Clinics that reduce body fat without surgery need a focused-ultrasound treatment bed with a positioning arm. The patient lies still. The operator sets a treatment head on the skin by hand, and the machine then scans a field evenly without being steered. A second head is used by hand where the first doesn't fit. The arm must stay put when power fails, and swing clear of the pad while patients get on and off.

The room is an ordinary treatment room, with gel, spilt water and daily disinfecting. The floor is level and the supply is a 220 V wall socket. Cost matters moderately: this is a middle-priced machine for its trade.

The maker builds medical and laboratory equipment. It has machining, sheet-metal, welding and painting shops, and regular suppliers of castings, mouldings, printed and formed plastics, electronics, upholstery and drive parts.

| Target | Limit |
|---|---|
| Yearly volume | 100 |
| Patient | 135 kg, also sitting on an edge or corner |
| Pad | at least 1,750 × 700 mm, top no higher than 800 mm |
| Scanned field | at least 350 × 200 mm, at up to 30 mm/s |
| Skin within reach | 200 mm to each side of the pad's centreline, 100 to 270 mm above the pad |
| Focus | 12 to 18 mm under the skin; held within 2 mm against 30 N of drag |
| Ultrasound | 1 MHz, bursts of 125 W |
| Heads on the arm | 2 kg together |
| Force on the skin | at most 35 N, while breathing lifts the head by 15 mm |
| Hand force to move the arm | at most 30 N |
| Floor space with the arm over the pad | 2.6 × 1.7 m |
| Mass | at most 270 kg |
| Supply | 220 V, 700 W |
| Standards | IEC 60601-1; gaps at powered parts to ISO 13854 (finger 25, arm 120, leg 180 mm), or a limited push |

# The design

## What moves: the patient or the head

Scanning needs slow, even travel in two level directions. A motorised arm could do it, but it would be powerful machinery over a patient. Its shoulder would have to hold about 90 N m, and at 0.9 m of reach that can also press 100 N into a belly. I move the bed instead. It travels level, so its motors overcome only friction, and their push can be capped. The arm then needs no motors: it is placed by hand and locked.

## A bed that can't push hard

Two crossed axes carry the pad, with 400 mm of travel lengthwise and 240 mm crosswise. Each has two 20 mm profile rails, a 16 × 20 ball screw and a 0.55 N m stepper. The coarse lead is deliberate. Thrust is 2π × 0.55 × 0.9 / 0.020 = 155 N whatever the software does, while seals and load should take 20 to 60 N. A 5 mm lead would push 620 N. At 30 mm/s the screw turns at only 90 rpm.

Ball screws run back, so each motor has a 2 N m power-off brake, which holds 2π × 2 / (0.020 × 0.9) = 700 N.

The hard load case is a patient on a corner of the pad with the bed fully forward. The worst carriage then takes 1,325/4 × (1 + 900/165 + 585/150) = 3.4 kN, against 17.8 kN.

## The frame under a seated patient

The base is welded steel box tube. A 20 mm plate of the pedestal's outline alone would weigh 64 kg, a quarter of the mass limit. The feet stand 720 mm out lengthwise and 308 mm crosswise. A patient on the front edge tips with 1,325 × 0.277 = 367 N m. The machine resists with at least 570 N m, even if the column is counted as standing in the middle.

The pad's side rails are 50 × 30 × 3 tube in S355. If one rail bore the whole patient 650 mm beyond its support, the stress would be 861,000 / 5,690 = 151 N/mm². Rungs and board share that load, but the margin needs a load test. Strength is 470 / 151 = 3.1 times, and IEC 60601-1 asks for 2.5. A 2 mm wall would see 861,000 / 4,060 = 212 N/mm² and reach only 2.2.

The rail bars between the side rails fall short. In a drive strap's notch, 30 × 30 mm, one bar could see 1,325 × 2.3 × 450 × 0.75 / 4,500 = 229 N/mm², or 2.1 times. They must be 40 mm wide, for 171 N/mm².

Rail seats are milled after welding, since welding pulls the frame.

## An arm that keeps the head upright

Two links and a wrist would need a third joint to level and lock. Two parallelograms in series keep the head upright by geometry. Each has links 400 mm long, of 70 × 20 × 2 box tube laid wide across the arm, because the scan drags sideways. Reach is 900 mm from the column.

With the upper links counted half, the shoulder carries (2.5 + 3 + 6 + 8 + 3) kg × 9.81 × 0.4 = 88 N m when level. A counterweight at 0.2 m would be 45 kg, and the lift would have to carry it. A lockable gas spring inside each parallelogram balances and locks in one part. At 20° above level the shoulder spring gives 1,380 N × 60 mm = 83 N m, which is what the arm needs. At 80° it gives 23 N m against 15, and the remaining 8 N m is 20 N at the link's end.

One button frees both springs and the swivel through Bowden cables. Once it is let go and the swivel's pin has found a slot, all three stay locked, with power or without.

The pivots are hardened pins in PTFE-lined bushes, held by aluminium side plates. Each pair of plates is dowelled to its cross plate and reamed as a set. The pivots line up, but a single plate can't be exchanged. Shims on the bushes' flanges bring the side play at each pivot from 0.2 down to 0.05 mm.

## Column: lift and swivel

The lift has 250 mm of stroke. It carries about 42 kg, or 410 N, and is rated at 1,500 N. At that load a Tr20 × 4 screw needs 1,500 × 0.004 / (2π × 0.3) = 3.2 N m, and the worm gear motor gives 4. At 150 rpm it rises 10 mm/s. The screw is self-locking.

The stretched arm bends the column with about 170 N m. Two lined bushes 185 mm apart take it as 0.9 kN each, or 0.3 N/mm² on 80 × 40 mm.

Two taper roller bearings carry the swivel. Felt drag alone, about 9 N m by estimate, would slip at 10 N at full reach. A spring pin therefore drops into a radial slot at every 6°. A 5.95 pin in a slot 6.1 wide at 88 mm radius leaves ±0.05° of play. A round hole would have to be 6.4 wide, since the ring may lie 0.2 mm off the axis, and would leave ±0.15°.

## Resting on skin

The carrier rod hangs on a miniature rail and yields upward, so the skin feels only rod, carrier and heads: 3 kg, or 30 N. After about 20 mm of rise a switch stops the bed and the lift's way down. The hard stop is at 30 mm.

The ceramic bowl is Ø50 with a 60 mm radius. It works through water and a domed film, and focuses 15 mm beyond the dome's tip. Water enters the chamber and leaves through the bowl's apex, its highest point, taking bubbles along. The hand head fires only while a foot switch is held.

## Covers and metalwork at 100 a year

Injection moulds would not pay. Large covers are vacuum-formed or hot-bent ABS. Small, deep ones are sintered nylon, with no tool at all. Panels and trays are laser-cut sheet, folded where needed. Bearing seats and connectors are machined aluminium. Screws, rails, motors, gas springs, supplies and couplings are bought.

## Water behind a wall, lines through the middle

Pump, tank and radiator stand on the lowest tray. A splash wall parts them from the isolating transformer. Supplies and boards lie on a shelf above, under a sloping lid that sheds drips from the bed. Each pedestal panel and tray has its own earth wire.

Two energy chains feed the moving bed. The arm's lines hang in a loop inside the column, rise through the spindle's 25 mm bore and run under the link covers.

## Building and servicing

The base is welded, machined and painted, then takes rails, column, trays and bed. The column is finished on the bench first: guide sleeve and key ring go onto the ram before it enters its tube. The arm follows, link by link, and the heads come last. A hatch in the column's cover opens onto the lift switches. Each head unplugs at self-sealing couplings.

## Check against the brief

- **Patient, 135 kg:** carriages, stability and side rails hold by calculation, the rail bars not yet; the side rails are to be load-tested.
- **Pad:** met, 1,950 × 800 mm, top at 724 mm.
- **Field and speed:** met on flat skin, 392 × 232 mm between the limit switches, at 30 mm/s. On a strongly rounded belly the 20 mm of float will split the field: the rail needs more travel, and the seat web and wrist cover room for it, to be worked out with 15 mm for breathing.
- **Reach:** met. With the bed fully back the head reaches 225 mm past the centreline; stretched out, it covers 54 to 304 mm above the pad.
- **Focus depth:** 15 mm with the dome undeformed, but not shown under load. Flattened by over 3 mm, it would put the focus deeper than 18 mm; its give under 30 N must be worked out.
- **Focus held within 2 mm:** missed. In round holes the pin's play alone would be ±2.3 mm at full reach. In its slot, and with ±0.025 mm in the plunger, the pin leaves (0.075 + 0.025) × 900 / 88 = ±1.0 mm. Side play at the four shimmed pivots adds 4 × 0.05 = 0.2 mm, and the links about 0.4 mm under 30 N, by estimate. The pivots' pins are 0.05 mm loose in bushes that span 144 mm. The focus hangs 430 mm under the last pivot, so the four pivots' straight distances from it come to 2,750 mm, and their tilt adds 0.05 / 144 × 2,750 = 1.0 mm. The ram's keys add 0.04 × 900 / 39 = 0.9 mm, less what the chrome fills. Together that is up to ±3.5 mm. At 650 mm it is 0.7 + 0.2 + 0.4 + 0.9 + 0.7 = ±2.9 mm. Any play that the caps leave the pins in the side plates comes on top. A closer fit of the pins and keys must be worked out, and the whole arm is to be measured under 30 N.
- **Ultrasound:** 125 W bursts at 1 MHz by design; to be tested.
- **Heads, 2 kg, and skin force:** 30 N with 20 mm of free rise by calculation, without the pull of the hoses; to be tested.
- **Hand force:** missed at the corners of the range. Each joint alone is at most 20 N out of balance at its link's end, but with the upper links at 80° and the forearm at 60° below level, both together ask for 20 / cos 70° = 58 N at the head. With the arm drawn in like that, turning it against the swivel's felt also takes about 9 / 0.51 = 18 N at the grips. The felt is only 5.5 mm wide for that reason: at 9.5 mm it would drag with 17 N m and take 33 N. The springs' anchor points must be worked out again for 8 N there, 8 / cos 70° = 23 N. Lifting and turning at once then takes √(23² + 18²) = 29 N, so it must be measured. Holding the release button takes about 40 N besides; the buyer must be asked whether the limit covers it.
- **Swinging clear:** met. At 90° the grips stand 18 mm behind the pad at its rearmost.
- **Floor space:** met, 2.35 × 1.48 m over the bed's whole travel.
- **Mass:** 231 kg by estimate; to be weighed.
- **Supply:** met by calculation. 24 V × 15 A + 48 V × 2.7 A = 490 W, or about 560 W at the plug.
- **ISO 13854:** the arm's gap is just met, 120 mm to the hose hook. The leg's 180 mm is missed, with 147 mm to the column, so a leg relies on the 155 N limit. Fingers have 27 mm at the lift's collar and between surround and stage plate, and 26 mm between the crosswise screw's cloth bellows and the pedestal's rim; a rim 2 mm higher would miss the 25. The crosswise motor alone would pass 12 mm over the stage plate, under the bed, and could draw a finger in. A guard under it fills 8 of the 12 mm, and the rear rim lies 26 mm below the guard. The leg's gap stays open: the risk assessment must show that 155 N is harmless there, or the column must move 33 mm back, with a longer arm.
- **Gel, water and disinfecting:** lid and splash wall are drawn, their tightness is to be tested. Whether covers, paint and polycarbonate chambers stand daily disinfectant isn't shown; the buyer must name the agents for a test.
- **IEC 60601-1:** to be tested.
- **Volume:** 100 a year suits these processes.
- **Cost:** not costed; parts and shop hours must be priced before release.

One more trade-off: the parked hand head hangs only 23 mm above the working head's tip, so the operator must watch it over a large belly. Its holster must move up from the carrier to the screen's bracket; room for the head there and a new way for its hose are to be worked out.

## Loose pins and a short float

The model that follows doesn't have six of these changes yet: the wider rail bars, the closer pins in the arm's pivots, the ram's closer keys, the springs' new anchor points, the head's longer float and the holster's new place. They hold up its release.

design.py (build123d, millimetres) builds the pieces and their assembly, and ends with product, the parts list, where each made piece names the folder of its shop programs. Its other words: bodies: what moves as one, the first standing still; joins: how the copies of a body hold; joints: a tree, each at 0 in the pose drawn; stops: copies that meet at the end of a range; loops: pins that close a linkage; couples: gears, screws, belts and cables; cables: drawn only; order: each copy with the way it comes from, and how far; show: about six seconds of the product at work; beside: lies by the product; slings: cloth or cord fast to two bodies; carries: the load of its use; yearly: how many are made in a year; spec: the ratings, loads, sizes and flows of such a product; drives: what moves each axis; tools: tool points with their payload; unit: two parts of one bought reducer or screw; tolerances: datums, sizes and fits that matter, by piece. Part 1 of 7:

FILE: design.py
"""Focused-ultrasound treatment bed: a driven bed top, a lift column, and a hand-guided arm of two parallelograms."""

import functools
import math

from build123d import *


# ---------------------------------------------------------------- Pose and travel
BED_X, BED_Y = 140, 40  # where the bed top stands, from the pedestal's middle
TRAVEL_X, TRAVEL_Y = 400, 240
MIDDLE_Y = -65  # of the crosswise travel, which ends an arm's 120 short of column and cradle (ISO 13854)
LIFT_DOWN, LIFT_UP = 30, 220  # at its lowest, the collar stays a finger's 25 from the cradle's horn
SWIVEL = 90  # to each side
UPPER_ANGLE, UPPER_LOW, UPPER_HIGH = 67, 20, 80  # upper link, above level
FORE_ANGLE, FORE_LOW, FORE_HIGH = -22, -60, 10  # forearm, above level

# ---------------------------------------------------------------- Threads and fits
PITCH = {3: 0.5, 4: 0.7, 5: 0.8, 6: 1.0, 8: 1.25, 10: 1.5, 12: 1.75}
CLEAR = {3: 3.4, 4: 4.5, 5: 5.5, 6: 6.6, 8: 9.0, 10: 11.0, 12: 13.5}
CORE = {3: 2.5, 4: 3.3, 5: 4.2, 6: 5.0, 8: 6.8, 10: 8.5, 12: 10.2}
PILOT = {2.9: 2.3, 3.5: 2.7, 4.2: 3.2, 4.8: 3.5}  # for screws that cut their own thread
SINK = 2.24  # ISO 10642 head over thread
FINE = 1.5  # pitch of the large turned threads
RELIEF = 3.15  # width of their run-out grooves
RUN = 0.05  # play of a running or slip fit
PRESS = 0.03  # interference of a bearing's seat
BREAK = 0.5  # lead-in chamfers
RIVET_HOLE, STUD_HOLE, INSERT_HOLE = 6, 4, 6  # for M4 rivet nuts, M4 clinch studs and M5 inserts
DOWEL, BIG_DOWEL, DOWEL_L, LOCATOR, LOCATOR_L = 6, 8, 20, 4, 12  # ISO 2338

# ---------------------------------------------------------------- Base frame
TUBE, TUBE_WALL, TUBE_R = 40, 2, 3
SILL_WALL, SILL_R = 3, 5  # sills and foot loops bear a patient who sits on a corner
BASE_Z, BASE_TOP = 50, 100
SILL_Y, SILL_L = 218, 940
POST_X, FRAME_TOP = 370, 533
TIE_L = 2 * SILL_Y - TUBE
SHELF_Z, TOP_TIE_Z = 270, FRAME_TOP - 1.5 * TUBE
FLOOR_TIE_X, TRAY_SCREW_Y, ACCESS_D = 402, 100, 12
BEAM_Y, BEAM_L = 150, 820
RAIL_BED_W, RAIL_BED_T, RAIL_BED_L = 30, 8, 1200
SEAT_CUT, SEAT_RUN_OUT, SEAT_R, LEDGE_SEAT = 2, 12, 10, 152  # seats milled after welding; what stays beside a rail is its datum edge
LOOP_W, LOOP_R, LOOP_IN, LOOP_OUT, LOOP_Y = 25, 75, 455, 775, 363
LOOP_SCREWS = [((LOOP_IN + LOOP_OUT) / 2, s * LOOP_Y) for s in (-1, 1)] + [(LOOP_OUT, s * 200) for s in (-1, 1)]
GUSSET, GUSSET_T, FOOT_INSET = 120, 12, 55
FOOT_H, FOOT_D, FOOT_STUD = 28, 50, 50
COLUMN_X, COLUMN_Y = 210, 730
OUTRIGGER_X, OUTRIGGER_END = 85, COLUMN_Y + 50
OUTRIGGER_L = OUTRIGGER_END - SILL_Y - TUBE / 2
HEEL_L, HEEL_FOOT = 90, 75  # plate under the outrigger's end; its foot behind the column's axis
COLUMN_PAD_L, COLUMN_PAD_W, COLUMN_PAD_T, COLUMN_BOLT_Y = 100, 30, 15, 35
BRACE_Z, BRACE_H, BRACE_T, BRACE_EARTH_X = 400, 60, 10, -170

# ---------------------------------------------------------------- Pedestal
PANEL_T, PANEL_R = 1.2, 35
PED_X, PED_Y = POST_X + TUBE / 2 + PANEL_R, SILL_Y + TUBE / 2 + PANEL_T  # half sizes, outside
PANEL_Z, PED_TOP, END_TOP = BASE_TOP + 2, 576, 528  # the rim stays a finger's 25 below the screw's bellows
MOTOR_WAY_X, MOTOR_WAY_Z = 255, 564  # the rim is lower where the crosswise motor and its guard pass
STUD_X, STUD_Y, STUD_Z = -190, 110, 160  # each panel's earth stud
RETURN_Y, END_Y, END_SCREW_Y = 140, 170, 155
PANEL_SCREWS_Z = (180, 400)
DOOR_L, DOOR_Z, DOOR_T, DOOR_R, DOOR_LAP = 772, 150, 4, 20, 50
BOSS_X, BOSS_Z, BOSS_D, BOSS_T = 20, 422, 88, 8  # round boss on the door
VENT_ROWS, VENT_W, VENT_PITCH, VENT_COUNT = [(175, 110), (320, 80)], 5, 12, 13  # height and length, at the radiator and at the electrics under their lid
FILLERS, FILLER_L = [(20, 135), (-40, 190)], 26  # fill and drain, and overflow, on the rear panel
INLET_X, INLET_Z, INLET_W, INLET_H, INLET_SCREWS = -250, 200, 28, 48, 40  # IEC 60320 C14 with switch
PEDAL_SOCKET, PEDAL_PLUG_L, PEDAL, PEDAL_AT = (70, 330), 44, (80, 105, 30), (250, -340)  # on the rear panel, and on the floor at the operator's side
LID_Z, LID_SLOPE, LID_ENDS, LID_WALL, LID_KERB, LID_WALL_END = 412, 3, (-225, 212), 62, 12, 165  # over the electrics
LID_SCREW_Y, LID_SCREW_Z, LID_GROMMETS = 60, 464, [(130, 60), (218, 107)]
DRIP_Z, DRIP_FOOT, DRIP_L, DRIP_SLOPE = 461, 18, 36, 15  # the ledge on the rear panel
TUNNEL_X, TUNNEL_TOP, TUNNEL_END = OUTRIGGER_X + TUBE / 2, 470, 82
TUNNEL_SCREWS_Y, TUNNEL_LAP = (300, 520), 18
TUB_X, TUB_W, TUB_R, TUB_EDGE, TUB_WALL, TUB_START = 720, 404, 45, 18, 3.1, 414  # the wall as formed from sheet of 4
TUB_SCREWS_X = (460, 580)
DRAFT = 3  # of the formed covers
FOOT_COVER_GAP, FOOT_COVER_SKIRT, FOOT_COVER_WALL, FOOT_COVER_CROWN, FOOT_COVER_BORDER, FOOT_COVER_SLOPE = 6, 42, 3, 14, 40, 20

# ---------------------------------------------------------------- Bed stage
RAIL_W, RAIL_H, RAIL_PITCH, RAIL_SINK, GUIDE_H = 20, 17.5, 60, 8.5, 30  # profile rail 20
CAR_L, CAR_W, CAR_GAP, CAR_HOLES = 77.5, 44, 4.6, (36, 32)
RAIL_X_L, RAIL_Y_L = 820, 620
RAIL_X_Z = FRAME_TOP + RAIL_BED_T
PLATE_L, PLATE_W, PLATE_T = 560, 348, 15
PLATE_Z = RAIL_X_Z + GUIDE_H
PLATE_TOP = PLATE_Z + PLATE_T
PLATE_WINDOW, PLATE_WINDOW_X = (110, 170), 135
X_CARS = [(s * 165, t * BEAM_Y) for s in (-1, 1) for t in (-1, 1)]
BAR_X = 250
Y_CARS = [(s * BAR_X, y) for s in (-1, 1) for y in (-135, 75)]
RISER_T, RISER_END = 10, 25  # the bed stands on risers, and so passes 27 over the stage plate
RISER_TOP = PLATE_TOP + RISER_T
RAIL_Y_Z = RISER_TOP + GUIDE_H
AXIS_H, BLOCK_W, BLOCK_UP = 30, 60, 28  # ball screw's axis over the blocks' feet; their width, and height over the axis
MOTOR_BLOCK_L, END_BLOCK_L, BLOCK_HOLES = 75, 20, (44, 40)
BLOCK_POCKET_W, BLOCK_POCKET_L, BLOCK_POCKET_FLOOR, BLOCK_WALL = 34, 45, 15, 8
BLOCK_BAY_W, BLOCK_BAY_L, BLOCK_BAY_R = 48, 16, 4.5  # room for a 19 spanner at the lock nut
FIXED_BEARING, LOOSE_BEARING = (12, 28, 8), (10, 26, 8)  # 6001 and 6000
RETAINER_T, RETAINER_HOLES, BUFFER_T, BUFFER_D = 3, (44, 28), 10, (22, 32)
BELLOWS_D, BELLOWS_T, BELLOWS_FOLDS = (33, 48), 0.4, 20
BALL_D, BALL_LEAD, BALL_STARTS, BALL_JOURNAL, BALL_END = 16, 20, 4, 36, 15  # ball screw 16 x 20
BALL_PITCH = BALL_LEAD / BALL_STARTS
NUT_D, NUT_L, NUT_FLANGE, NUT_FLANGE_T, NUT_FLATS, NUT_CIRCLE = 28, 57, 48, 10, 40, 38
NUT_BLOCK_L, NUT_BLOCK_W, NUT_FOOT_W, NUT_FOOT_T, NUT_FOOT_HOLES = 30, 48, 86, 12, (72, 16)
MOTOR_S, MOTOR_L, MOTOR_HOLES, MOTOR_PILOT, MOTOR_SHAFT, BRAKE_L, ENCODER_L = 56.4, 41, 47.14, 38.1, 21, 38, 22  # NEMA 23
GUARD_T, GUARD_HOLES = 8, (47, 36, 0, -34)  # under the crosswise motor, which alone would pass 12 over the stage plate
COUPLING_D, COUPLING_L, COUPLING_Z = 25, 30, -37.5
STRAP_W, STRAP_T = 70, 8
STRIP_X, STRIP_W, STRIP_T = 60, 24, 3
SENSOR, SENSOR_L, SENSOR_GAP, SENSOR_HOLES, TRIP = 17, 45, 3, 10, 4  # a limit switch trips so far before its stop
SENSOR_FACE = NUT_BLOCK_W / 2 + SENSOR_GAP
NUT_START = RETAINER_T + BUFFER_T
Y_SHOULDER = 100  # Y screw's fixed end, behind the bed's middle
X_NUT = 40  # on the stage plate
CHAIN_D, CHAIN_R, CHAIN_RISE, CHAIN_SPARE = 22, 50, 13, 10  # energy chains: depth, radius, middle over an end link's base, and what stays straight
CHAIN_END, CHAIN_WALL, CHAIN_HOLES = (36, 26, 24), 3, 20
X_CHAIN, Y_CHAIN = (60, 200), -130  # where each chain starts at mid-travel
TROUGH_W, TROUGH_H, TROUGH_T, CHAIN_FOOT, CHAIN_FOOT_HOLES = 40, 18, 3, 32, 20

# ---------------------------------------------------------------- Bed top
PAD_L, PAD_W, PAD_TOP, PAD_R, PAD_EDGE, COVER_T = 1950, 800, 724, 48, 45, 1
SIDE_W, SIDE_H, SIDE_WALL, SIDE_Y, SIDE_L, SIDE_Z = 30, 50, 3, 345, 1870, 616  # ladder frame
BAR_H = 45  # stock of the rail bars
STOP_LEAD_Y, STOP_LEAD_NOTCH = 270, 24  # where the stop button's lead crosses a rail bar
BOARD_Z, BOARD_T = SIDE_Z + SIDE_H, 15
RUNG, RUNG_L, RUNGS_X = 30, 2 * SIDE_Y - SIDE_W, (620, 920)
BOARD_SCREWS = [(s * x, t * SIDE_Y) for x in (450, 850) for s in (-1, 1) for t in (-1, 1)]
SURROUND_SCREWS = [(x, t * SIDE_Y) for t in (-1, 1) for x in (-780, -350, 350, 780)]
SURROUND_L, SURROUND_W, SURROUND_TOP, SURROUND_EDGE, SURROUND_WALL = 1940, 794, BOARD_Z - 2, 26, 3
SURROUND_WINDOW = (590, 650)
STOP_X, STOP_DROP, BUTTON_HOLE = 520, 13, 16.5  # bedside stop button, in the surround's front
CLAMP_X, CLAMP_D, CLAMP_T, KNOB_D, KNOB_L = -905, 64, 10, 26, 24  # a fixed cleat at the head end; the sheet's corner is tucked behind its disc
SHEET_START, SHEET_T = -868, 0.5

# ---------------------------------------------------------------- Electrics and cooling
TRAY_END, TRAY_W, TRAY_T, TRAY_LIP = 15, 380, 1.5, 20
GROMMET_HOLE, GROMMETS, EARTH_AT = 20, [(-335, -5), (320, -5)], (-235, 168)
TRAY_STUDS = [(EARTH_AT[0] + dx, EARTH_AT[1]) for dx in (0, 30, -30, 60)]  # the first is the incoming earth's alone
SPLASH_X, SPLASH_W, SPLASH_FOOT, DRAIN_D, DRAIN_PITCH, DRAIN_COUNT = -140, 372, 20, 12, 28, 13
PCB_L, PCB_W, PCB_T, PCB_HOLE_D, PCB_LIFT = 160, 100, 1.6, 3.2, 10
PCB_CORNERS, PCB_MIDDLE = (150, 90), (0, 64)
BOX_L, BOX_W, BOX_H, BOX_T, BOX_FOOT, BOX_GAP = 200, 120, 60, 1, 16, 26
PORT_Y, PORT_PITCH, LINK_PORT_X, BOX_WINDOW = 42, 16, 72, (148, 10, 30)  # sockets along a board's rear edge and at its ends
BOXES = [(x, -100) for x in (-225, 0, 225)]
SUPPLY_SIZES, SUPPLY_HOLES, SUPPLIES = [(225, 124, 41), (215, 115, 30)], (150, 50), [(-225, 95), (5, 95)]
DRIVER, DRIVER_HOLES, DRIVERS = (76, 118, 34), (0, 100), [(165, 95), (250, 95)]
RELAY, RELAY_HOLES, RELAY_AT = (36, 100, 70), (0, 80), (318, 95)
TRANSFORMER_D, TRANSFORMER_H, TRANSFORMER_AT = 150, 70, (-250, 70)
LIMITER, LIMITER_HOLES, LIMITER_AT = (90, 45, 30), (70, 0), (-250, -70)
FUSES, FUSE_HOLES, FUSES_AT, FUSE_PITCH = (90, 36, 34), (70, 0), (-112, 6), 16
TANK, TANK_HOLES, TANK_AT = (180, 130, 100), (140, 90), (-20, -80)
PUMP, PUMP_HOLES, PUMP_AT = (110, 60, 60), (70, 0), (170, -110)
RADIATOR, RADIATOR_HOLES, RADIATOR_AT = (30, 150, 122), (0, 120), (325, 0)
TANK_PORTS, TANK_FILL_Z, RADIATOR_PORTS, PUSH_IN_L = [(-30, 30), (30, 80)], (12, 88), (40, 80), 12
FAN, FAN_T, FAN_HOLES = 120, 25, 105

# ---------------------------------------------------------------- Lift column
FLANGE_Z, FLANGE_D, FLANGE_T = BASE_TOP + COLUMN_PAD_T, 249, 10
RAM_D, RAM_WALL, RAM_Z, RAM_TOP = 80, 4, 310, 815
GUIDE_L, GUIDE_TOP, GUIDE_RIM, GUIDE_WAIST, GUIDE_BUSH, WIPER_T = 230, RAM_TOP - LIFT_DOWN, 5, 82, (80, 85, 40), 5
GUIDE_Z = GUIDE_TOP - GUIDE_L
LIFT_D, LIFT_WALL, LIFT_TOP = 120, 3, GUIDE_TOP - GUIDE_RIM
LIFT_Z = FLANGE_Z + FLANGE_T
LIFT_PLATE_T, LIFT_PLATE_R, LIFT_PLATE_CIRCLE, HOUSING_FOOT_D = 12, 68, 112, 130
CARRIER_L, CARRIER_LIP = 24, 6  # nut carrier in the ram's foot
LEAD_D, LEAD_PITCH, LEAD_TOP, LEAD_FOOT = 20, 4, 570, 59  # Tr20 x 4
LEAD_NUT_D, LEAD_NUT_L, LEAD_NUT_FLANGE, LEAD_NUT_T, LEAD_NUT_CIRCLE = 32, 44, 56, 10, 44
THRUST_BEARING, THRUST_D, THRUST_SPIGOT, THRUST_T, THRUST_TOP, THRUST_CIRCLE = (12, 28, 11), 80, 45, 10, 135, 64  # 51201
THRUST_LAND, THRUST_LAND_T, THRUST_WASHER_D, THRUST_WASHER_T = 16, 7, 25, 5  # both races are backed under the balls
GEARBOX_D, GEARBOX_H, WORM_OFFSET, WORM_MOTOR_D, WORM_MOTOR_L = 80, 45, 30, 54, 120
KEY_D, KEY_T, KEY_W, KEY_ROOM, KEY_CIRCLE, KEYWAY_FLOOR = 112, 20, 12, 88, 100, 37.5  # two keys stop the ram turning
KEY_Z = GUIDE_Z - KEY_T
KEY_PLAY = 0.08  # of each tongue in its keyway, before the ram is chromed
POST_R, POST_D, POST_LUG_Z, POST_LUG_T, DOG_D, DOG_L = 86, 20, 758, 15, 32, 16
STOP_SLEEVE = (21, 30, 30)  # keeps the steel lug five sensing ranges from the upper switch
POST_END = POST_LUG_Z - STOP_SLEEVE[2] - LIFT_UP
SWITCH_BAR_Y, SWITCH_BAR_Z, SWITCH_BAR_TOP, GUIDE_ANGLES = DOG_D / 2 + SENSOR_GAP + SENSOR, 425, 726, (60, 150, 240, 330)
LOCK_PAD, LOCK_PAD_T = (40, 60), 12
LOCK_W, LOCK_T, LOCK_SLIT, LOCK_BOLTS, LOCK_ROD_Z, LOCK_PINCH = 52, 20, 6.4, (20, 0), 36, 26
FEED_D = 30
SLEEVE_D, SLEEVE_T, SLEEVE_Z, SLEEVE_TOP = 256, 3, 55, 783
SLEEVE_SLOT, SLEEVE_SLOT_TOP = 59, 450  # half the angle of the opening toward the pedestal
HATCH_ANGLE, SEAM_ANGLE = 131, 0.2  # the part of the outer sleeve that comes off
INNER_D, INNER_Z = 220, 550
RING_T, RING_SPIGOT, RING_SCREW_Z = 4, 16, 773
COVER_SCREW_ANGLE = 65
COLLAR_Z, COLLAR_TOP, WALL = 947, 998, 3
CRADLE_Z, CRADLE_H, CRADLE_R, CRADLE_U, CRADLE_SCREWS = 750, 16, 95, 78, 16
HORN_Z, HORN_W, HORN_T = 759, 20, 12
HORN = [(163, HORN_Z), (198, 800), (146, 890)]
HORN_LEG_U, HORN_SLOT, BACKING_Z, BACKING_ARC, BACKING_SCREWS = 113, 9.6, 600, 40, 30  # leg and plate inside the sleeve; slot, arc and screws in degrees

# ---------------------------------------------------------------- Swivel
TAPER = (40, 68, 19, 14.5)  # 32008: bore, outside, width, outer ring's width
HOUSING_D, HOUSING_Z, HOUSING_TOP, HOUSING_CIRCLE = 100, RAM_TOP + LIFT_PLATE_T, 968, 84
SEAT_LOW, SEAT_HIGH, WINDOW_D, WINDOW_Z = 915, 950, 25, 855
DECK_T, FRICTION_T, FELT_T, FRICTION_D = 10, 3, 4, (97, 108)
INDEX_R, INDEX_STEP, INDEX_D, INDEX_RING, INDEX_T = 88, 6, 6, (160, 212), 8  # a spring pin locks the swivel at every 6 degrees
INDEX_SLOT = (7, 6.1)  # radial, so that the pin drops in though the ring lies 0.2 off the swivel's axis
INDEX_SCREW_R, INDEX_SCREW_ANGLES = 98.5, (10, 50, 130, 170)
PLUNGER_THREAD, PLUNGER_NOSE, PLUNGER_H, PLUNGER_STROKE = 12, 25, 40, 6
SPINDLE_Z, SPINDLE_FLANGE, SPINDLE_FLANGE_T, SPINDLE_BORE, SPINDLE_NECK, SPINDLE_PILOT, SPINDLE_CIRCLE = 884, 118, 11, 25, 50, 40, 90
SHOULDER_Z = HOUSING_TOP + DECK_T + FRICTION_T + SPINDLE_FLANGE_T
SHOULDER_T, SHOULDER_L, SHOULDER_CORNER, STOP_SCREW_R, STOP_SCREW = 20, 200, 12, 72, 12
SHOULDER_BOLTS, SHOULDER_DOWELS = (-18, 18), (-36, 36)

# ---------------------------------------------------------------- Arm: u forward of the column's axis, height, w across
LINK_L, LINK_W, LINK_H = 400, 70, 20  # box tube, wide across the arm
HUB_D = 32  # the T ends of the links
CHEEK_IN, CHEEK_T, CHEEK_R = 72, 10, 22
CHEEK_OUT = CHEEK_IN + CHEEK_T
BIG_PIN, PIN = 20, 16
BUSH = {BIG_PIN: (23, 16.5, 30, 1.5), PIN: (18, 17, 24, 1)}  # outside, length, flange, wall
SHIM, SHIM_T = {BIG_PIN: 28, PIN: 22}, 0.15  # between flange and cheek, which are 0.2 apart
CAP_D, CAP_T = 30, 5
SHOULDER_PIVOT, ELBOW_PIVOT = (-23, 1130), (248, 1458)
UPPER_SPREAD, FORE_SPREAD = (86, 123), (74, 68)  # lower pivot to upper pivot: length, angle
UPPER_ANCHOR, FORE_ANCHOR = (63, 99), (40, 84)
UPPER_LUG, FORE_LUG, LUG_DROP, LUG_T, LUG_W, LUG_FOOT, LUG_SPAN = 275, 320, 30, 4, 22, 44, 20
LUG_PLATE, LUG_PLATE_AT = (70, 62, 3), 10  # spreads a spring's thrust to the box's corners
SPRING_D, SPRING_TUBE, SPRING_ROD, SPRING_EYE = 28, 160, 200, 14
FINGER_L, FINGER_R, FINGER_T, FINGER_W, FINGER_REACH = 58, 5, 8, 30, 46  # end stops
SADDLES, SADDLE_T, SADDLE_W, SADDLE_HOLES = (80, 330), 8, 48, 36
SHELL_OUT, SHELL_REACH, SHELL_T, SHELL_R, SHELL_W = 26, 41, 3, 10, 140
TOP_SHELL, LOW_SHELL = (0, 44, 382, 408), (22, 40, 380, 381)  # along the link: tongue, sides, their end, tongue's end
CABLE_W, TUBE_EXIT, CABLE_EXIT_U, CABLE_EXIT_D = 40, 220, 634, 34  # cables' ways: across the links, out of the forearm, out of the wrist
TURRET_Z, TURRET_DECK, TURRET_LEDGE, TURRET_W, TURRET_BACK, BACK_ANGLE = 1001, 1032, 1042, 95, 1110, 34
ARCH_ROOT, ARCH_Z, ARCH_U, ARCH_H, ARCH_EDGE, DECK_U = 1046, 1092, 106, 92, 11, 60
ARCH_RIM, ARCH_SINK = 26, 1.2
CHEEK_FOOT, TURRET_SCREWS = 34, [(-74, 20), (-74, 52)]
DRUM, DRUM_A, DRUM_B, DRUM_STEP, DRUM_MOUTH = (178, 1453), 133, 109, 1.5, 1502
DRUM_ROWS = [(0, 0), (3, 0.15), (7, 0.4), (13, 1), (18.5, 2.4), (23, 5.5), (26, 11), (28, 18), (29.3, 26), (30.4, 35), (31.3, 45), (32, 56), (32.6, 68), (33, 81)]  # the cap: rise, and how far it has drawn in
WEB_U, WEB_T, WEB_Z, WEB_TOP, WEB_SCREWS, WEB_DOWELS, DRUM_SCREWS = 190, 20, 1460, 1524, (1481, 1497), (1467, 1511), (16, 54)
WRIST, WRIST_R, WRIST_SLOPE, WRIST_W, WRIST_EDGE, WRIST_SCREWS = (604, 1270), 74, 15, 92, 9, [(712, 1262), (712, 1312)]
SEAT_FRONT, SEAT_LOW_Z, SEAT_HIGH_Z, SEAT_EDGE_SCREWS = 733, 1228, 1345, (1240, 1287, 1334)
SEAT_WEB_T, SEAT_WEB_Z, SEAT_WEB_TOP, SEAT_WEB_SCREWS, SEAT_WEB_DOWELS = 15, 1205, 1356, (1240, 1290, 1335), (1224, 1315)

# ---------------------------------------------------------------- Console
SCREEN_Z, SCREEN_FACE, DISPLAY = 1326, 808, (212, 112)
CASE_W, CASE_H, CASE_R, CASE_EDGE, CASE_SCREWS = 312, 192, 20, 9, (280, 150)
CASE_SEAM, SEAM_W, SEAM_DEPTH = 16, 1, 0.8  # behind the bezel
CHIN_W, CHIN_H, CHIN_BACK, BUTTON_X, BUTTON_Z = 176, 40, 7, 41, 1211
PANEL_PC, VESA = (236, 136, 29), 75  # VESA 75
BRACKET_W, BRACKET_H, BRACKET_T, BRACKET_FRONT = 354, 194, 3, 800
HOOP_D, HOOP_WALL, HOOP_R, HOOP_LEG, HOOPS_U, HOOP_TOP, HOOP_LOW = 18, 1.5, 40, 80, (747, 791), 1467, 1171
GRIP_D, GRIP_END, GRIP_Z = 22, 257, 1403
PEG_D, PEG_L, PEG_Z, PEG_X = 8, 12, 1425, 105  # three pegs on the hoops, over which leads are hung
RELEASE_X, RELEASE_U, RELEASE, RELEASE_HOLES, RELEASE_STROKE, RELEASE_BUTTON_X = -122, 772, (50, 40, 32), 24, 10, -10  # frees the gas springs and the swivel
VISOR_W, VISOR_U, VISOR_FOOT, VISOR_L, VISOR_ANGLE, VISOR_T = 140, 755, 28, 54, 42, 1.5

# ---------------------------------------------------------------- Carrier and heads
ROD_D, ROD_TOP, ROD_LOCATOR = 30, 1332, 10
ROD_SEAT, ROD_FLAT, ROD_FLAT_Z = 7, 9, 1180  # from its axis to the rail's groove and to the flat beside it, and where the flat starts
FLOAT, FLOAT_DOG_Z, FLOAT_DOG_T, FLOAT_DOG_SEAT, FLOAT_DOG_L = 30, 1210, 12, 11, 20  # the rod yields upward
FLOAT_ARM, FLOAT_REACH, FLOAT_SLOT_R, FLOAT_DOG_PLAY = (22, 32), 35, 4.5, 0.1  # the dog's arm, across and behind the rod's axis
MINI_RAIL, MINI_PITCH, MINI_SINK, MINI_RAIL_Z, MINI_FIRST = (132, 15, 10), 40, 4.5, 1200, 32  # miniature profile rail 15
MINI_CAR, MINI_BODY, MINI_GAP, MINI_HOLES, MINI_CARS_Z, MINI_SCREW_SINK = (42.1, 32, 16), 26.7, 4, (20, 25), (1252, 1310), 2.5
CONTACT_Z, CONTACT_GAP, CONTACT_L = MINI_RAIL_Z + 20, 1, 30  # a switch sees the rail's plain lower end, loses it after 20, and has only air before it from there on
CARRIER_Z, CARRIER_T, CARRIER_W, CARRIER_ENDS, CARRIER_SOCKET = 1070, 20, 38, (644, 738), 4
HANDLE_U, HANDLE_D, STEM_D, STEM_TOP, WAIST_D, WAIST_L, KNOB_STUD = 670, 28, 16, 1122, 13, 6, 16
HANDLE_LOCATOR, STEM_PIN_L, STEM_PIN_RISE = 9.5, 20, 3
HEAD_U, HEAD_Z, HEAD_D, HEAD_H, HEAD_TOP_D = 652, 895, 80, 97, 46
ADAPTER_T, ADAPTER_SCREWS, SOCKET_U = 8, [(-3, -16), (-3, 16)], -11
CHAMBER_H, CHAMBER_THREAD, CHAMBER_FLOOR, NOSE_D, NOSE_L, APERTURE = 42, 62, 26, 48, 8, 40
NOSE_PITCH, NOSE_RELIEF, RING_GAP = 1, 2, 0.5  # the ring stops on the film, short of the chamber's shoulder
PORT_Z, PORT_ANGLE, PORT_SEAT, PORT_SEAT_D, PORT_BORE, INSERT_DEPTH = 27, 170, 0.7, 14, 4, 7
OUTLET_Z, OUTLET_ANGLE, OUTLET_R, BLEED_D, BLEED_WALL, BLEED_SEAT = 77, 235, 29.5, 6, 1, 3  # water and air leave through the bowl's apex
ROOM_TOP, MATCHING = 68, (10, 36, 12)  # the air behind the bowl, and the ring transformer in it
FLUTES, FLUTE_D, FLUTE_DEPTH, FLUTE_H = 18, 6, 1.2, 7  # the grip on the mounted head's chamber
CUSHION_D, CUSHION_PROUD = 39, 5  # the membrane's dome, which stands out of the ring
BOWL_D, BOWL_RADIUS, BOWL_T, FOCUS = 50, 60, 2, CUSHION_PROUD + 15  # the focus lies 15 under the skin
SPIGOT_Z, GROOVE_D, CORD, FILM_T, GASKET_T, GASKET_SQUEEZE, LIP_T = 30, 58, 2.5, 0.8, 0.5, 0.1, 1.5
HAND_AT, HAND_TURN, HAND_Z, HAND_D, HAND_BODY_D, HAND_L = (865, 100), 45, 965, 104, 96, 76  # it hangs 23 higher than the treating face
NECK_D, NECK_THREAD, NECK_STEP, NECK_COLLAR, NECK_COLLAR_T, NECK_AT, NECK_SEAT, HOLSTER_T = 28, 16, 36, 42, 5, 58, 45, 20
SOCKET_THREAD, SOCKET_L, PLUG_H, NECK_WELL_D, NECK_WELL = 10, 12, 32, 20, 14  # the hand head's socket stands in a well
FITTING_L, VENT_ANGLE, ELBOW_H, BANJO_H, BRANCH_L = 32, 90, 14, 16, 16  # the vent is at the hand head's top as it hangs
FACE_RING, FACE_STEP = 62, 1  # the raised ring on the hand head's face
HOLSTER_SCREWS = [(727, -10), (727, 10)]

# ---------------------------------------------------------------- Worked out from the sizes
LOW = (Align.CENTER, Align.CENTER, Align.MIN)
HIGH = (Align.CENTER, Align.CENTER, Align.MAX)
X, Y, Z = Vector(1, 0, 0), Vector(0, 1, 0), Vector(0, 0, 1)


def polar(length, angle):
    return Vector(length * math.cos(math.radians(angle)), length * math.sin(math.radians(angle)))


def grid(dx, dy, x=0, y=0):
    """The corners of a hole pattern; a side of 0 gives a pair."""
    return sorted({(x + s * dx / 2, y + t * dy / 2) for s in (-1, 1) for t in (-1, 1)})


def circle_of(d, count=4, start=45):
    return [tuple(polar(d / 2, start + 360 * k / count))[:2] for k in range(count)]


def facing(at, way):
    """A place whose z points out of the work."""
    return Plane(origin=at, z_dir=way).location


def on_top(points, z):
    return [Pos(x, y, z) for x, y in points]


def beneath(points, z):
    return [Pos(x, y, z) * Rot(180, 0, 0) for x, y in points]


def around(d, z, angles):
    return [facing(polar(d / 2, a) + z * Z, polar(1, a)) for a in angles]


PIVOT_A = Vector(SHOULDER_PIVOT)
PIVOT_B = PIVOT_A - polar(*UPPER_SPREAD)
PIVOT_C = Vector(ELBOW_PIVOT)
PIVOT_D = PIVOT_C - polar(*FORE_SPREAD)
END_A, END_B = (p + polar(LINK_L, UPPER_ANGLE) for p in (PIVOT_A, PIVOT_B))
END_C, END_D = (p + polar(LINK_L, FORE_ANGLE) for p in (PIVOT_C, PIVOT_D))
UPPER_PIN, FORE_PIN = PIVOT_A - polar(*UPPER_ANCHOR), PIVOT_C - polar(*FORE_ANCHOR)
UPPER_EYE = PIVOT_A + polar(UPPER_LUG, UPPER_ANGLE) + polar(LUG_DROP, UPPER_ANGLE - 90)
FORE_EYE = PIVOT_C + polar(FORE_LUG, FORE_ANGLE) + polar(LUG_DROP, FORE_ANGLE - 90)
SEAT_WEB_U = END_C.X + FINGER_REACH
ROD_U = SEAT_WEB_U + SEAT_WEB_T + MINI_CAR[2] + ROD_SEAT
RAIL_X_HOLES = [(k - 6.5) * RAIL_PITCH for k in range(14)]
RAIL_Y_HOLES = [(k - 5) * RAIL_PITCH for k in range(11)]
COVER_ANGLES = [COVER_SCREW_ANGLE + 90 * k for k in range(4)]


def thread_length(travel):
    return NUT_START + NUT_L + travel + BUFFER_T


def nut_block_at(run):
    """The nut block's middle along its screw, when the nut has run so far from the motor's end."""
    return NUT_START + NUT_FLANGE_T + NUT_BLOCK_L / 2 + run


def straps_at(travel):
    """The middles of the two straps that carry a drive, along its screw."""
    return -MOTOR_BLOCK_L / 2, thread_length(travel) + END_BLOCK_L / 2 + BLOCK_HOLES[1] / 2


X_SHOULDER = X_NUT - nut_block_at(TRAVEL_X / 2)
Y_NUT = Y_SHOULDER + MIDDLE_Y - nut_block_at(TRAVEL_Y / 2)
RUNS = (TRAVEL_X / 2 + BED_X, TRAVEL_Y / 2 + BED_Y - MIDDLE_Y)  # of the two nuts, as the bed stands
CHAIN_SPAN = 2 * (CHAIN_R + CHAIN_RISE)  # between the bases of a chain's two end links
CHAIN_SCREWS = grid(CHAIN_HOLES, 0, -CHAIN_END[0] / 2)
CHAIN_BRACKET_X = BAR_X - RUNG / 2 - CHAIN_SPAN - TROUGH_T


# ---------------------------------------------------------------- Features that many pieces share
def holes(places, d, depth, above=0.0):
    """Flat-bottomed or through holes, down each place's z."""
    with Locations(*[p * Pos(0, 0, above) for p in places]):
        Cylinder(d / 2, depth + above, align=HIGH, mode=Mode.SUBTRACT)


def drilled(places, d, depth, above=0.0):
    """Blind holes that end in the drill's point."""
    holes(places, d, depth, above)
    with Locations(*[p * Pos(0, 0, -depth) for p in places]):
        Cone(0, d / 2, 0.3 * d, align=HIGH, mode=Mode.SUBTRACT)


def tapped(places, m, depth, above=0.0):
    """Blind threads, drilled two pitches deeper."""
    holes(places, m, depth, above)
    drilled(places, CORE[m], depth + 2 * PITCH[m])


def seats(places, d, depth):
    """Reamed or bored, with a lead-in."""
    holes(places, d, depth)
    with Locations(*places):
        Cone(d / 2, d / 2 + BREAK, BREAK, align=HIGH, mode=Mode.SUBTRACT)


def countersunk(places, m, depth):
    holes(places, CLEAR[m], depth)
    with Locations(*places):
        Cone(m / 2, SINK * m / 2, (SINK - 1) * m / 2, align=HIGH, mode=Mode.SUBTRACT)


def block(x0, x1, y0, y1, z0, z1, mode=Mode.ADD):
    with Locations(((x0 + x1) / 2, (y0 + y1) / 2, (z0 + z1) / 2)):
        Box(abs(x1 - x0), abs(y1 - y0), abs(z1 - z0), mode=mode)


def disc(d, z0, z1, at=(0, 0), mode=Mode.ADD):
    with Locations((*at, z0)):
        Cylinder(d / 2, z1 - z0, align=LOW, mode=mode)


def turned(profile):
    """Revolves (diameter, z) points about z; a third number is the radius of the arc that leads to its point."""
    with BuildSketch(Plane.XZ) as half:
        with BuildLine():
            for a, b in zip(profile, profile[1:] + profile[:1]):
                ends = (a[0] / 2, a[1]), (b[0] / 2, b[1])
                RadiusArc(*ends, -b[2]) if len(b) == 3 else Line(*ends)
        make_face()
    revolve(half.sketch, Axis.Z)


def bent_angle(foot, leg, t, r, x0, x1):
    """Sheet bent to an L along x: its foot lies on z = 0 and runs toward +y, its leg rises at y = 0."""
    with BuildSketch(Plane.YZ.offset(x0)) as section:
        RectangleRounded(2 * foot, 2 * leg, r + t, align=Align.MIN)
        with Locations((t, t)):
            RectangleRounded(2 * foot, 2 * leg, r, align=Align.MIN, mode=Mode.SUBTRACT)
        Rectangle(foot, leg, align=Align.MIN, mode=Mode.INTERSECT)
    extrude(section.sketch, x1 - x0)


def bent_strip(foot, leg, angle, t, length):
    """Sheet along x, bent up by an angle on a radius of its thickness: its foot lies on z = 0 and runs toward +y, to the bend."""
    centre = Vector(foot, 2 * t)
    with BuildSketch(Plane.YZ) as section:
        with BuildLine():
            for radius, z in ((2 * t, 0), (t, t)):
                Line((0, z), (foot, z))
                CenterArc(centre, radius, -90, angle)
                Line(centre + polar(radius, angle - 90), centre + polar(radius, angle - 90) + polar(leg, angle))
            Line((0, 0), (0, t))
            Line(*[centre + polar(radius, angle - 90) + polar(leg, angle) for radius in (t, 2 * t)])
        make_face()
    extrude(section.sketch, length / 2, both=True)


def window(x0, x1, y0, y1, r, z0, z1):
    with BuildSketch(Plane.XY.offset(z0)) as opening:
        with Locations(((x0 + x1) / 2, (y0 + y1) / 2)):
            RectangleRounded(abs(x1 - x0), abs(y1 - y0), r)
    extrude(opening.sketch, z1 - z0, mode=Mode.SUBTRACT)


def box_section(w, h, plane, wall, r):
    with BuildSketch(plane) as section:
        RectangleRounded(w, h, r)
        RectangleRounded(w - 2 * wall, h - 2 * wall, r - wall, mode=Mode.SUBTRACT)
    return section.sketch


def box_tube(w, h, length, wall=TUBE_WALL, r=TUBE_R):
    """Along x about the origin, w across and h high."""
    extrude(box_section(w, h, Plane.YZ.offset(-length / 2), wall, r), length)


def channel(w, legs, t, r, x0, x1):
    """Sheet bent to a U along x: its underside on z = 0, w over the legs, which rise to z = legs; r is the inner radius."""
    with BuildSketch(Plane.YZ.offset(x0)) as section:
        for grow, mode in ((t, Mode.ADD), (0, Mode.SUBTRACT)):
            with Locations((0, t + legs + r)):
                RectangleRounded(w - 2 * t + 2 * grow, 2 * (legs + r + grow), r + grow, mode=mode)
        with Locations((0, legs)):
            Rectangle(2 * w, 4 * (legs + r), align=(Align.CENTER, Align.MIN), mode=Mode.SUBTRACT)
    extrude(section.sketch, x1 - x0)


@functools.cache
def dome(length, width, r, height, edge, inset=0.0, draft=DRAFT):
    """A drafted mound on z = 0 with a rounded top edge; with inset, the room inside a wall of that thickness."""
    with BuildPart() as mound:
        with BuildSketch():
            RectangleRounded(length - 2 * inset, width - 2 * inset, r - inset)
        extrude(amount=height - inset, taper=draft)
        fillet(mound.edges().group_by(Axis.Z)[-1], edge - inset)
    return mound.part


def rounded_outline(points, r):
    """The outline that runs round the points at a distance r."""
    with BuildSketch() as outline:
        Polygon(*[tuple(p)[:2] for p in points], align=None)
        offset(amount=r, kind=Kind.ARC)
    return outline.sketch


def ring(bore, outside, width):
    with BuildPart() as plain:
        disc(outside, 0, width)
        disc(bore, 0, width, mode=Mode.SUBTRACT)
    return plain.part


# ---------------------------------------------------------------- Base frame
def make_sill():
    with BuildPart() as sill:
        box_tube(TUBE, BASE_TOP - BASE_Z, SILL_L, SILL_WALL, SILL_R)
    return sill.part


def make_cross_tie():
    with BuildPart() as tie:
        box_tube(TUBE, TUBE, TIE_L)
        seats(on_top(grid(2 * TRAY_SCREW_Y, 0), TUBE / 2), RIVET_HOLE, TUBE_WALL)
    return tie.part


def make_top_tie():
    """A driver passes its holes to the shelf's screws; the lid hangs on its side."""
    with BuildPart() as tie:
        box_tube(TUBE, TUBE, TIE_L)
        holes(on_top(grid(2 * TRAY_SCREW_Y, 0), TUBE / 2), ACCESS_D, TUBE)
        holes([facing((s * LID_SCREW_Y, TUBE / 2, LID_SCREW_Z - TOP_TIE_Z), Y) for s in (-1, 1)], PILOT[4.2], TUBE_WALL)
    return tie.part


def make_upright():
    """Lies along x, with the panel screws on top."""
    with BuildPart() as upright:
        box_tube(TUBE, TUBE, FRAME_TOP - BASE_TOP)
        seats(on_top([(z - (FRAME_TOP + BASE_TOP) / 2, 0) for z in PANEL_SCREWS_Z], TUBE / 2), RIVET_HOLE, TUBE_WALL)
    return upright.part


def make_beam():
    with BuildPart() as beam:
        box_tube(TUBE, TUBE, BEAM_L)
    return beam.part


def rail_seat(length):
    """From x to x and from y to y: open to one side, with the datum edge on the other."""
    return -length / 2 - SEAT_RUN_OUT, length / 2 + SEAT_RUN_OUT, -RAIL_W, RAIL_W / 2


def make_rail_bed():
    """Bright flat bar under an X rail; its ends carry the tub."""
    with BuildPart() as bed:
        Box(RAIL_BED_L, RAIL_BED_W, RAIL_BED_T + SEAT_CUT, align=LOW)
        window(*rail_seat(RAIL_X_L), SEAT_R, RAIL_BED_T, RAIL_BED_T + SEAT_CUT)
        holes(on_top([(x, 0) for x in RAIL_X_HOLES], RAIL_BED_T), 5, RAIL_BED_T)
        holes(beneath([(s * x, 0) for x in TUB_SCREWS_X for s in (-1, 1)], 0), 4, RAIL_BED_T + SEAT_CUT)
    return bed.part


def make_outrigger():
    """Turned over, it serves the other side."""
    with BuildPart() as outrigger:
        box_tube(TUBE, BASE_TOP - BASE_Z, OUTRIGGER_L)
        seats([facing((y - OUTRIGGER_END + OUTRIGGER_L / 2, TUBE / 2, 0), Y) for y in TUNNEL_SCREWS_Y], RIVET_HOLE, TUBE_WALL)
    return outrigger.part


LOOP_PATH = [(LOOP_IN, -SILL_Y - TUBE / 2), (LOOP_IN, -LOOP_Y), (LOOP_OUT, -LOOP_Y), (LOOP_OUT, LOOP_Y), (LOOP_IN, LOOP_Y), (LOOP_IN, SILL_Y + TUBE / 2)]


def make_foot_loop():
    with BuildPart() as loop:
        with BuildLine() as path:
            FilletPolyline(*LOOP_PATH, radius=LOOP_R)
        sweep(box_section(LOOP_W, BASE_TOP - BASE_Z, Plane(LOOP_PATH[0], x_dir=X, z_dir=-Y), SILL_WALL, SILL_R), path.line)
        seats(on_top(LOOP_SCREWS, (BASE_TOP - BASE_Z) / 2), RIVET_HOLE, SILL_WALL)
    return loop.part


def make_foot_gusset():
    """Lies under a corner of a loop, whose centre lines meet at the origin."""
    with BuildPart() as gusset:
        with BuildSketch() as plan:
            Polygon((0, 0), (-GUSSET, 0), (-GUSSET, -GUSSET / 3), (-GUSSET / 3, -GUSSET), (0, -GUSSET), align=None)
            fillet(plan.vertices().sort_by_distance((0, 0, 0))[0], LOOP_R)
        extrude(amount=GUSSET_T)
        holes([Pos(-FOOT_INSET, -FOOT_INSET, GUSSET_T)], 12, GUSSET_T)
    return gusset.part


def make_heel_plate():
    """The lift's motor drops out through its notch."""
    with BuildPart() as heel:
        with BuildSketch():
            with Locations((0, 20 - HEEL_L / 2)):
                RectangleRounded(2 * OUTRIGGER_X + 20, HEEL_L, 15)
            with Locations((0, -HEEL_FOOT)):
                Circle(GEARBOX_D / 2 + 6, mode=Mode.SUBTRACT)
        extrude(amount=GUSSET_T)
        holes([Pos(0, 0, GUSSET_T)], 12, GUSSET_T)
    return heel.part


def make_column_pad():
    with BuildPart() as pad:
        Box(COLUMN_PAD_L, COLUMN_PAD_W, COLUMN_PAD_T)
        holes(on_top(grid(2 * COLUMN_BOLT_Y, 0), COLUMN_PAD_T / 2), 10, COLUMN_PAD_T)
    return pad.part


def make_brace_bar():
    with BuildPart() as bar:
        Box(2 * POST_X - TUBE, BRACE_H, BRACE_T)
        holes([Pos(COLUMN_X, 0, BRACE_T / 2)], CLEAR[12], BRACE_T)
        holes([Pos(BRACE_EARTH_X, 0, BRACE_T / 2)], 4, BRACE_T)
    return bar.part


def strap_holes():
    """A strap lies along x with the drive's blocks on z = 0, and their screws come from the other face."""
    countersunk(on_top(grid(*BLOCK_HOLES), STRAP_T), 6, STRAP_T)
    holes([Pos(-STRIP_X, 0, STRAP_T)], 4, STRAP_T)


def make_drive_ledge():
    """Its seat is milled together with those of the X rails."""
    with BuildPart() as ledge:
        block(TUBE / 2 - BEAM_Y, BEAM_Y - TUBE / 2, -STRAP_W / 2, STRAP_W / 2, -SEAT_CUT, STRAP_T)
        block(-LEDGE_SEAT / 2, LEDGE_SEAT / 2, -STRAP_W, STRAP_W, -SEAT_CUT, 0, Mode.SUBTRACT)
        strap_holes()
    return ledge.part


def make_chain_trough():
    """The lengthwise energy chain lies in it, between the rear uprights."""
    with BuildPart() as trough:
        channel(TROUGH_W, TROUGH_H, TROUGH_T, TROUGH_T, TUBE / 2 - POST_X, POST_X - TUBE / 2)
        holes(on_top([(X_CHAIN[0] - x, 0) for x, _ in CHAIN_SCREWS], TROUGH_T), 4, TROUGH_T)
    return trough.part


# ---------------------------------------------------------------- Pedestal covers
def pedestal_shell():
    """A long side with both corners: x is the height, y runs along the bed, z points into the pedestal."""
    channel(2 * PED_X, PED_Y - RETURN_Y, PANEL_T, PANEL_R - PANEL_T, PANEL_Z, PED_TOP)
    block(END_TOP, PED_TOP, -PED_X, PED_X, PED_Y - TUB_W / 2 - 1, PED_Y, Mode.SUBTRACT)
    holes(on_top([(z, s * POST_X) for z in PANEL_SCREWS_Z for s in (-1, 1)], PANEL_T), CLEAR[4], PANEL_T)
    holes([facing((z, s * PED_X, PED_Y - END_SCREW_Y), s * Y) for z in PANEL_SCREWS_Z for s in (-1, 1)], PILOT[4.2], PANEL_T)


def make_front_panel():
    with BuildPart() as panel:
        pedestal_shell()
        window(DOOR_Z + DOOR_LAP, PED_TOP - 2 * DOOR_LAP, DOOR_LAP - DOOR_L / 2, DOOR_L / 2 - DOOR_LAP, DOOR_R, 0, PANEL_T)
        holes([Pos(STUD_Z, STUD_X, PANEL_T)], STUD_HOLE, PANEL_T)
    return panel.part


def make_rear_panel():
    """Open toward the column, for the mains inlet, the pedal's socket and the water's couplings"""
    with BuildPart() as panel:
        pedestal_shell()
        window(PANEL_Z - DOOR_R, BRACE_Z + BRACE_H / 2, -COLUMN_X - OUTRIGGER_X, -COLUMN_X + OUTRIGGER_X, DOOR_R, 0, PANEL_T)
        window(INLET_Z - INLET_H / 2, INLET_Z + INLET_H / 2, -INLET_X - INLET_W / 2, -INLET_X + INLET_W / 2, 1, 0, PANEL_T)
        holes(on_top(grid(0, INLET_SCREWS, INLET_Z, -INLET_X), PANEL_T), PILOT[2.9], PANEL_T)
        window(MOTOR_WAY_Z, PED_TOP + DOOR_R, -MOTOR_WAY_X, MOTOR_WAY_X, 10, 0, PANEL_T)
        holes([Pos(STUD_Z, -STUD_X, PANEL_T)], STUD_HOLE, PANEL_T)
        holes(on_top([(z, -x) for x, z in [*FILLERS, PEDAL_SOCKET]], PANEL_T), BUTTON_HOLE, PANEL_T)
    return panel.part


LID_L = 2 * POST_X - TUBE
LID = Pos(0, 0, LID_Z) * Rot(LID_SLOPE, 0, 0)
LID_SCREWS = [facing((s * (LID_L / 2 - TRAY_T), t * LID_SCREW_Y, LID_SCREW_Z), -s * X) for s in (-1, 1) for t in (-1, 1)]


def make_drip_ledge():
    """Seam-welded inside the rear panel, over the mains inlet: what falls in behind the bed runs from it onto the lid"""
    with BuildPart() as ledge:
        bent_strip(DRIP_FOOT, DRIP_L, 90 - DRIP_SLOPE, PANEL_T, LID_L - 10)
    return ledge.part


def make_drip_lid():
    """Shuts the electrics off from the stage, and sheds drips over its front edge, clear of both trays. x runs to the rear"""
    with BuildPart() as lid:
        channel(LID_L, LID_WALL, TRAY_T, TRAY_T, *LID_ENDS)
        block(LID_WALL_END, LID_ENDS[1], -LID_L, LID_L, LID_KERB, LID_WALL, Mode.SUBTRACT)  # under the chain's trough
        holes([(LID * Rot(0, 0, 90)).inverse() * screw for screw in LID_SCREWS], 4.8, TRAY_T)
        holes(on_top([(y, -x) for x, y in LID_GROMMETS], TRAY_T), GROMMET_HOLE, TRAY_T)
    return lid.part

def make_end_panel():
    with BuildPart() as panel:
        with BuildSketch():
            with Locations((0, (PANEL_Z + END_TOP) / 2)):
                RectangleRounded(2 * END_Y, END_TOP - PANEL_Z, 3)
            for z, length in VENT_ROWS:
                with Locations((0, z)), GridLocations(VENT_PITCH, 1, VENT_COUNT, 1):
                    SlotOverall(length, VENT_W, rotation=90, mode=Mode.SUBTRACT)
        extrude(amount=PANEL_T)
        holes(on_top([(s * END_SCREW_Y, z) for z in PANEL_SCREWS_Z for s in (-1, 1)], PANEL_T), 4.8, PANEL_T)
        holes([Pos(STUD_Y, STUD_Z, PANEL_T)], STUD_HOLE, PANEL_T)
    return panel.part


def make_door():
    with BuildPart() as door:
        with BuildSketch():
            with Locations((0, (DOOR_Z + PED_TOP) / 2)):
                RectangleRounded(DOOR_L, PED_TOP - DOOR_Z, DOOR_R)
        extrude(amount=DOOR_T)
        holes(on_top([(s * POST_X, z) for z in PANEL_SCREWS_Z for s in (-1, 1)], DOOR_T), CLEAR[4], DOOR_T)
    return door.part


BOSS_OUTLINE = [(BOSS_D, 0), (BOSS_D, BOSS_T - 4), (BOSS_D - 8, BOSS_T, 4)]


def make_door_boss():
    with BuildPart() as boss:
        turned([(0, 0), *BOSS_OUTLINE, (0, BOSS_T)])
    return boss.part


TUNNEL_L = COLUMN_Y - PED_Y - 1


def make_tunnel_roof():
    """With its sides it covers outrigger, feed rod and cables. x runs from the column's axis to the pedestal, z down from the top"""
    with BuildPart() as roof:
        channel(2 * (TUNNEL_X + 2 * PANEL_T), TUNNEL_LAP, PANEL_T, PANEL_T, TUNNEL_END, TUNNEL_L)
        disc(SLEEVE_D + 2, 0, PANEL_T, mode=Mode.SUBTRACT)
    return roof.part


def make_tunnel_side():
    """x runs from the column's axis to the pedestal, y is the height."""
    with BuildPart() as side:
        block(TUNNEL_END, TUNNEL_L, SLEEVE_Z, TUNNEL_TOP - 3 * PANEL_T, 0, PANEL_T)
        holes(on_top([(COLUMN_Y - y, (BASE_Z + BASE_TOP) / 2) for y in TUNNEL_SCREWS_Y], PANEL_T), CLEAR[4], PANEL_T)
    return side.part


TUB_H = PED_TOP - FRAME_TOP + TUB_WALL
TUB_MOUND = (2 * (TUB_X - TUB_START), TUB_W, TUB_R, TUB_H, TUB_EDGE)


def make_tub_end():
    """Bottom up. Two are formed as one tray and cut apart at x = 0."""
    with BuildPart() as tub:
        add(dome(*TUB_MOUND))
        add(dome(*TUB_MOUND, TUB_WALL), mode=Mode.SUBTRACT)
        split(bisect_by=Plane.YZ)
        holes(on_top([(x - TUB_START, s * BEAM_Y) for x in TUB_SCREWS_X for s in (-1, 1)], TUB_H), CLEAR[4], TUB_WALL)
    return tub.part


LOOP_MID = (LOOP_IN + LOOP_OUT) / 2
NOTCH_X, NOTCH_L, NOTCH_W = LOOP_IN - LOOP_MID - 19, TUBE + 8, 20  # where the sills pass the skirt


def foot_cover_body(inset):
    reach = LOOP_W + 2 * (FOOT_COVER_GAP + FOOT_COVER_WALL + 2)
    length, width, r = LOOP_OUT - LOOP_IN + reach, 2 * LOOP_Y + reach, LOOP_R + reach / 2
    border, height = FOOT_COVER_BORDER + inset * math.tan(math.radians(45 - FOOT_COVER_SLOPE / 2)), FOOT_COVER_SKIRT + FOOT_COVER_WALL
    with BuildPart() as body:
        add(dome(length, width, r, height, 8, inset))
        with Locations((0, 0, height - inset)):
            add(dome(length - 2 * border, width - 2 * border, r - border, FOOT_COVER_CROWN, 10 - inset, 0, FOOT_COVER_SLOPE))
    return body.part


def make_foot_cover():
    """A crowned lid over a foot loop"""
    with BuildPart() as cover:
        add(foot_cover_body(0))
        add(foot_cover_body(FOOT_COVER_WALL), mode=Mode.SUBTRACT)
        with BuildSketch():
            with Locations(*grid(0, 2 * SILL_Y, NOTCH_X)):
                SlotOverall(NOTCH_L, NOTCH_W, rotation=90)
        extrude(amount=FOOT_COVER_SKIRT + FOOT_COVER_WALL, mode=Mode.SUBTRACT)
        holes(on_top([(x - LOOP_MID, y) for x, y in LOOP_SCREWS], FOOT_COVER_SKIRT + FOOT_COVER_WALL), CLEAR[4], FOOT_COVER_WALL)
    return cover.part


# ---------------------------------------------------------------- Trays, boxes and boards
def tray(tie_x, fixings):
    channel(TRAY_W, TRAY_LIP, TRAY_T, TRAY_T, -tie_x - TRAY_END, tie_x + TRAY_END)
    for points, d in [(grid(2 * tie_x, 2 * TRAY_SCREW_Y), CLEAR[4]), *fixings]:
        holes(on_top(points, TRAY_T), d, TRAY_T)


COOLING_SCREWS = grid(*TANK_HOLES, *TANK_AT) + grid(*PUMP_HOLES, *PUMP_AT) + grid(*RADIATOR_HOLES, *RADIATOR_AT) + grid(*LIMITER_HOLES, *LIMITER_AT)
UNIT_SCREWS = [p for at in SUPPLIES for p in grid(*SUPPLY_HOLES, *at)] + [p for at in DRIVERS for p in grid(*DRIVER_HOLES, *at)] + grid(*RELAY_HOLES, *RELAY_AT) + grid(*FUSE_HOLES, *FUSES_AT)
PCB_SCREWS = grid(*PCB_CORNERS) + grid(*PCB_MIDDLE)
STANDOFFS = [(x + dx, y + dy) for x, y in BOXES for dx, dy in PCB_SCREWS]
BOX_SCREWS = [p for at in BOXES for p in grid(0, BOX_W + BOX_FOOT + 2, *at)]
SPLASH_SCREWS = grid(0, 2 * TRAY_SCREW_Y, SPLASH_X - SPLASH_FOOT / 2 - TRAY_T)
DRAINS = [(SPLASH_X + DRAIN_D, (k - DRAIN_COUNT // 2) * DRAIN_PITCH) for k in range(DRAIN_COUNT)]


def make_cooling_tray():
    """A leak falls through the row of holes before it reaches the splash wall."""
    with BuildPart() as low:
        tray(FLOOR_TIE_X, [(COOLING_SCREWS, CLEAR[4]), ([TRANSFORMER_AT], CLEAR[8]), (TRAY_STUDS, STUD_HOLE), (SPLASH_SCREWS, PILOT[3.5]), (DRAINS, DRAIN_D)])
    return low.part


def make_splash_wall():
    """From the tray up to the shelf, between the water and the mains."""
    with BuildPart() as wall:
        bent_angle(SPLASH_FOOT, SHELF_Z - BASE_TOP - TRAY_T - 3, TRAY_T, TRAY_T, -SPLASH_W / 2, SPLASH_W / 2)
        holes(on_top([(y, SPLASH_X - x) for x, y in SPLASH_SCREWS], TRAY_T), 4, TRAY_T)
    return wall.part


def make_control_shelf():
    with BuildPart() as shelf:
        tray(POST_X, [(UNIT_SCREWS, CLEAR[4]), (STANDOFFS, 4.2), (BOX_SCREWS, PILOT[3.5]), (GROMMETS, GROMMET_HOLE), ([EARTH_AT], STUD_HOLE)])
    return shelf.part


def make_control_box():
    """A shield over one board, its top on z = 0 and its open side up; cables pass the window in its back and the gaps at its ends."""
    t, r = BOX_T, BOX_T
    with BuildPart() as box:
        channel(BOX_W, BOX_H - t - r, t, r, -BOX_L / 2 + 4, BOX_L / 2 - 4)
        with BuildSketch(Plane.YZ.offset(4 - BOX_L / 2)) as feet:
            with Locations((BOX_W / 2 + r, BOX_H - t - r)):
                Circle(r + t)
                Circle(r, mode=Mode.SUBTRACT)
                Rectangle(r + t, r + t, align=(Align.MAX, Align.MIN), mode=Mode.INTERSECT)
            with Locations((BOX_W / 2 + r, BOX_H)):
                Rectangle(BOX_FOOT - r, t, align=(Align.MIN, Align.MAX))
            mirror(about=Plane.YZ)
        extrude(amount=BOX_L - 8)
        with BuildPart(mode=Mode.PRIVATE) as ends:
            channel(BOX_L, BOX_H - BOX_GAP, t, r, -BOX_W / 2 + 4, BOX_W / 2 - 4)
        add(ends.part, rotation=(0, 0, 90))
        holes(on_top(grid(0, BOX_W + BOX_FOOT + 2), BOX_H), 4, t)
        width, low, high = BOX_WINDOW
        with BuildSketch(Plane.XZ.offset(BOX_W / 2)):
            with Locations((0, BOX_H - (low + high) / 2)):
                RectangleRounded(width, high - low, 6)
        extrude(amount=-t, mode=Mode.SUBTRACT)
    return box.part
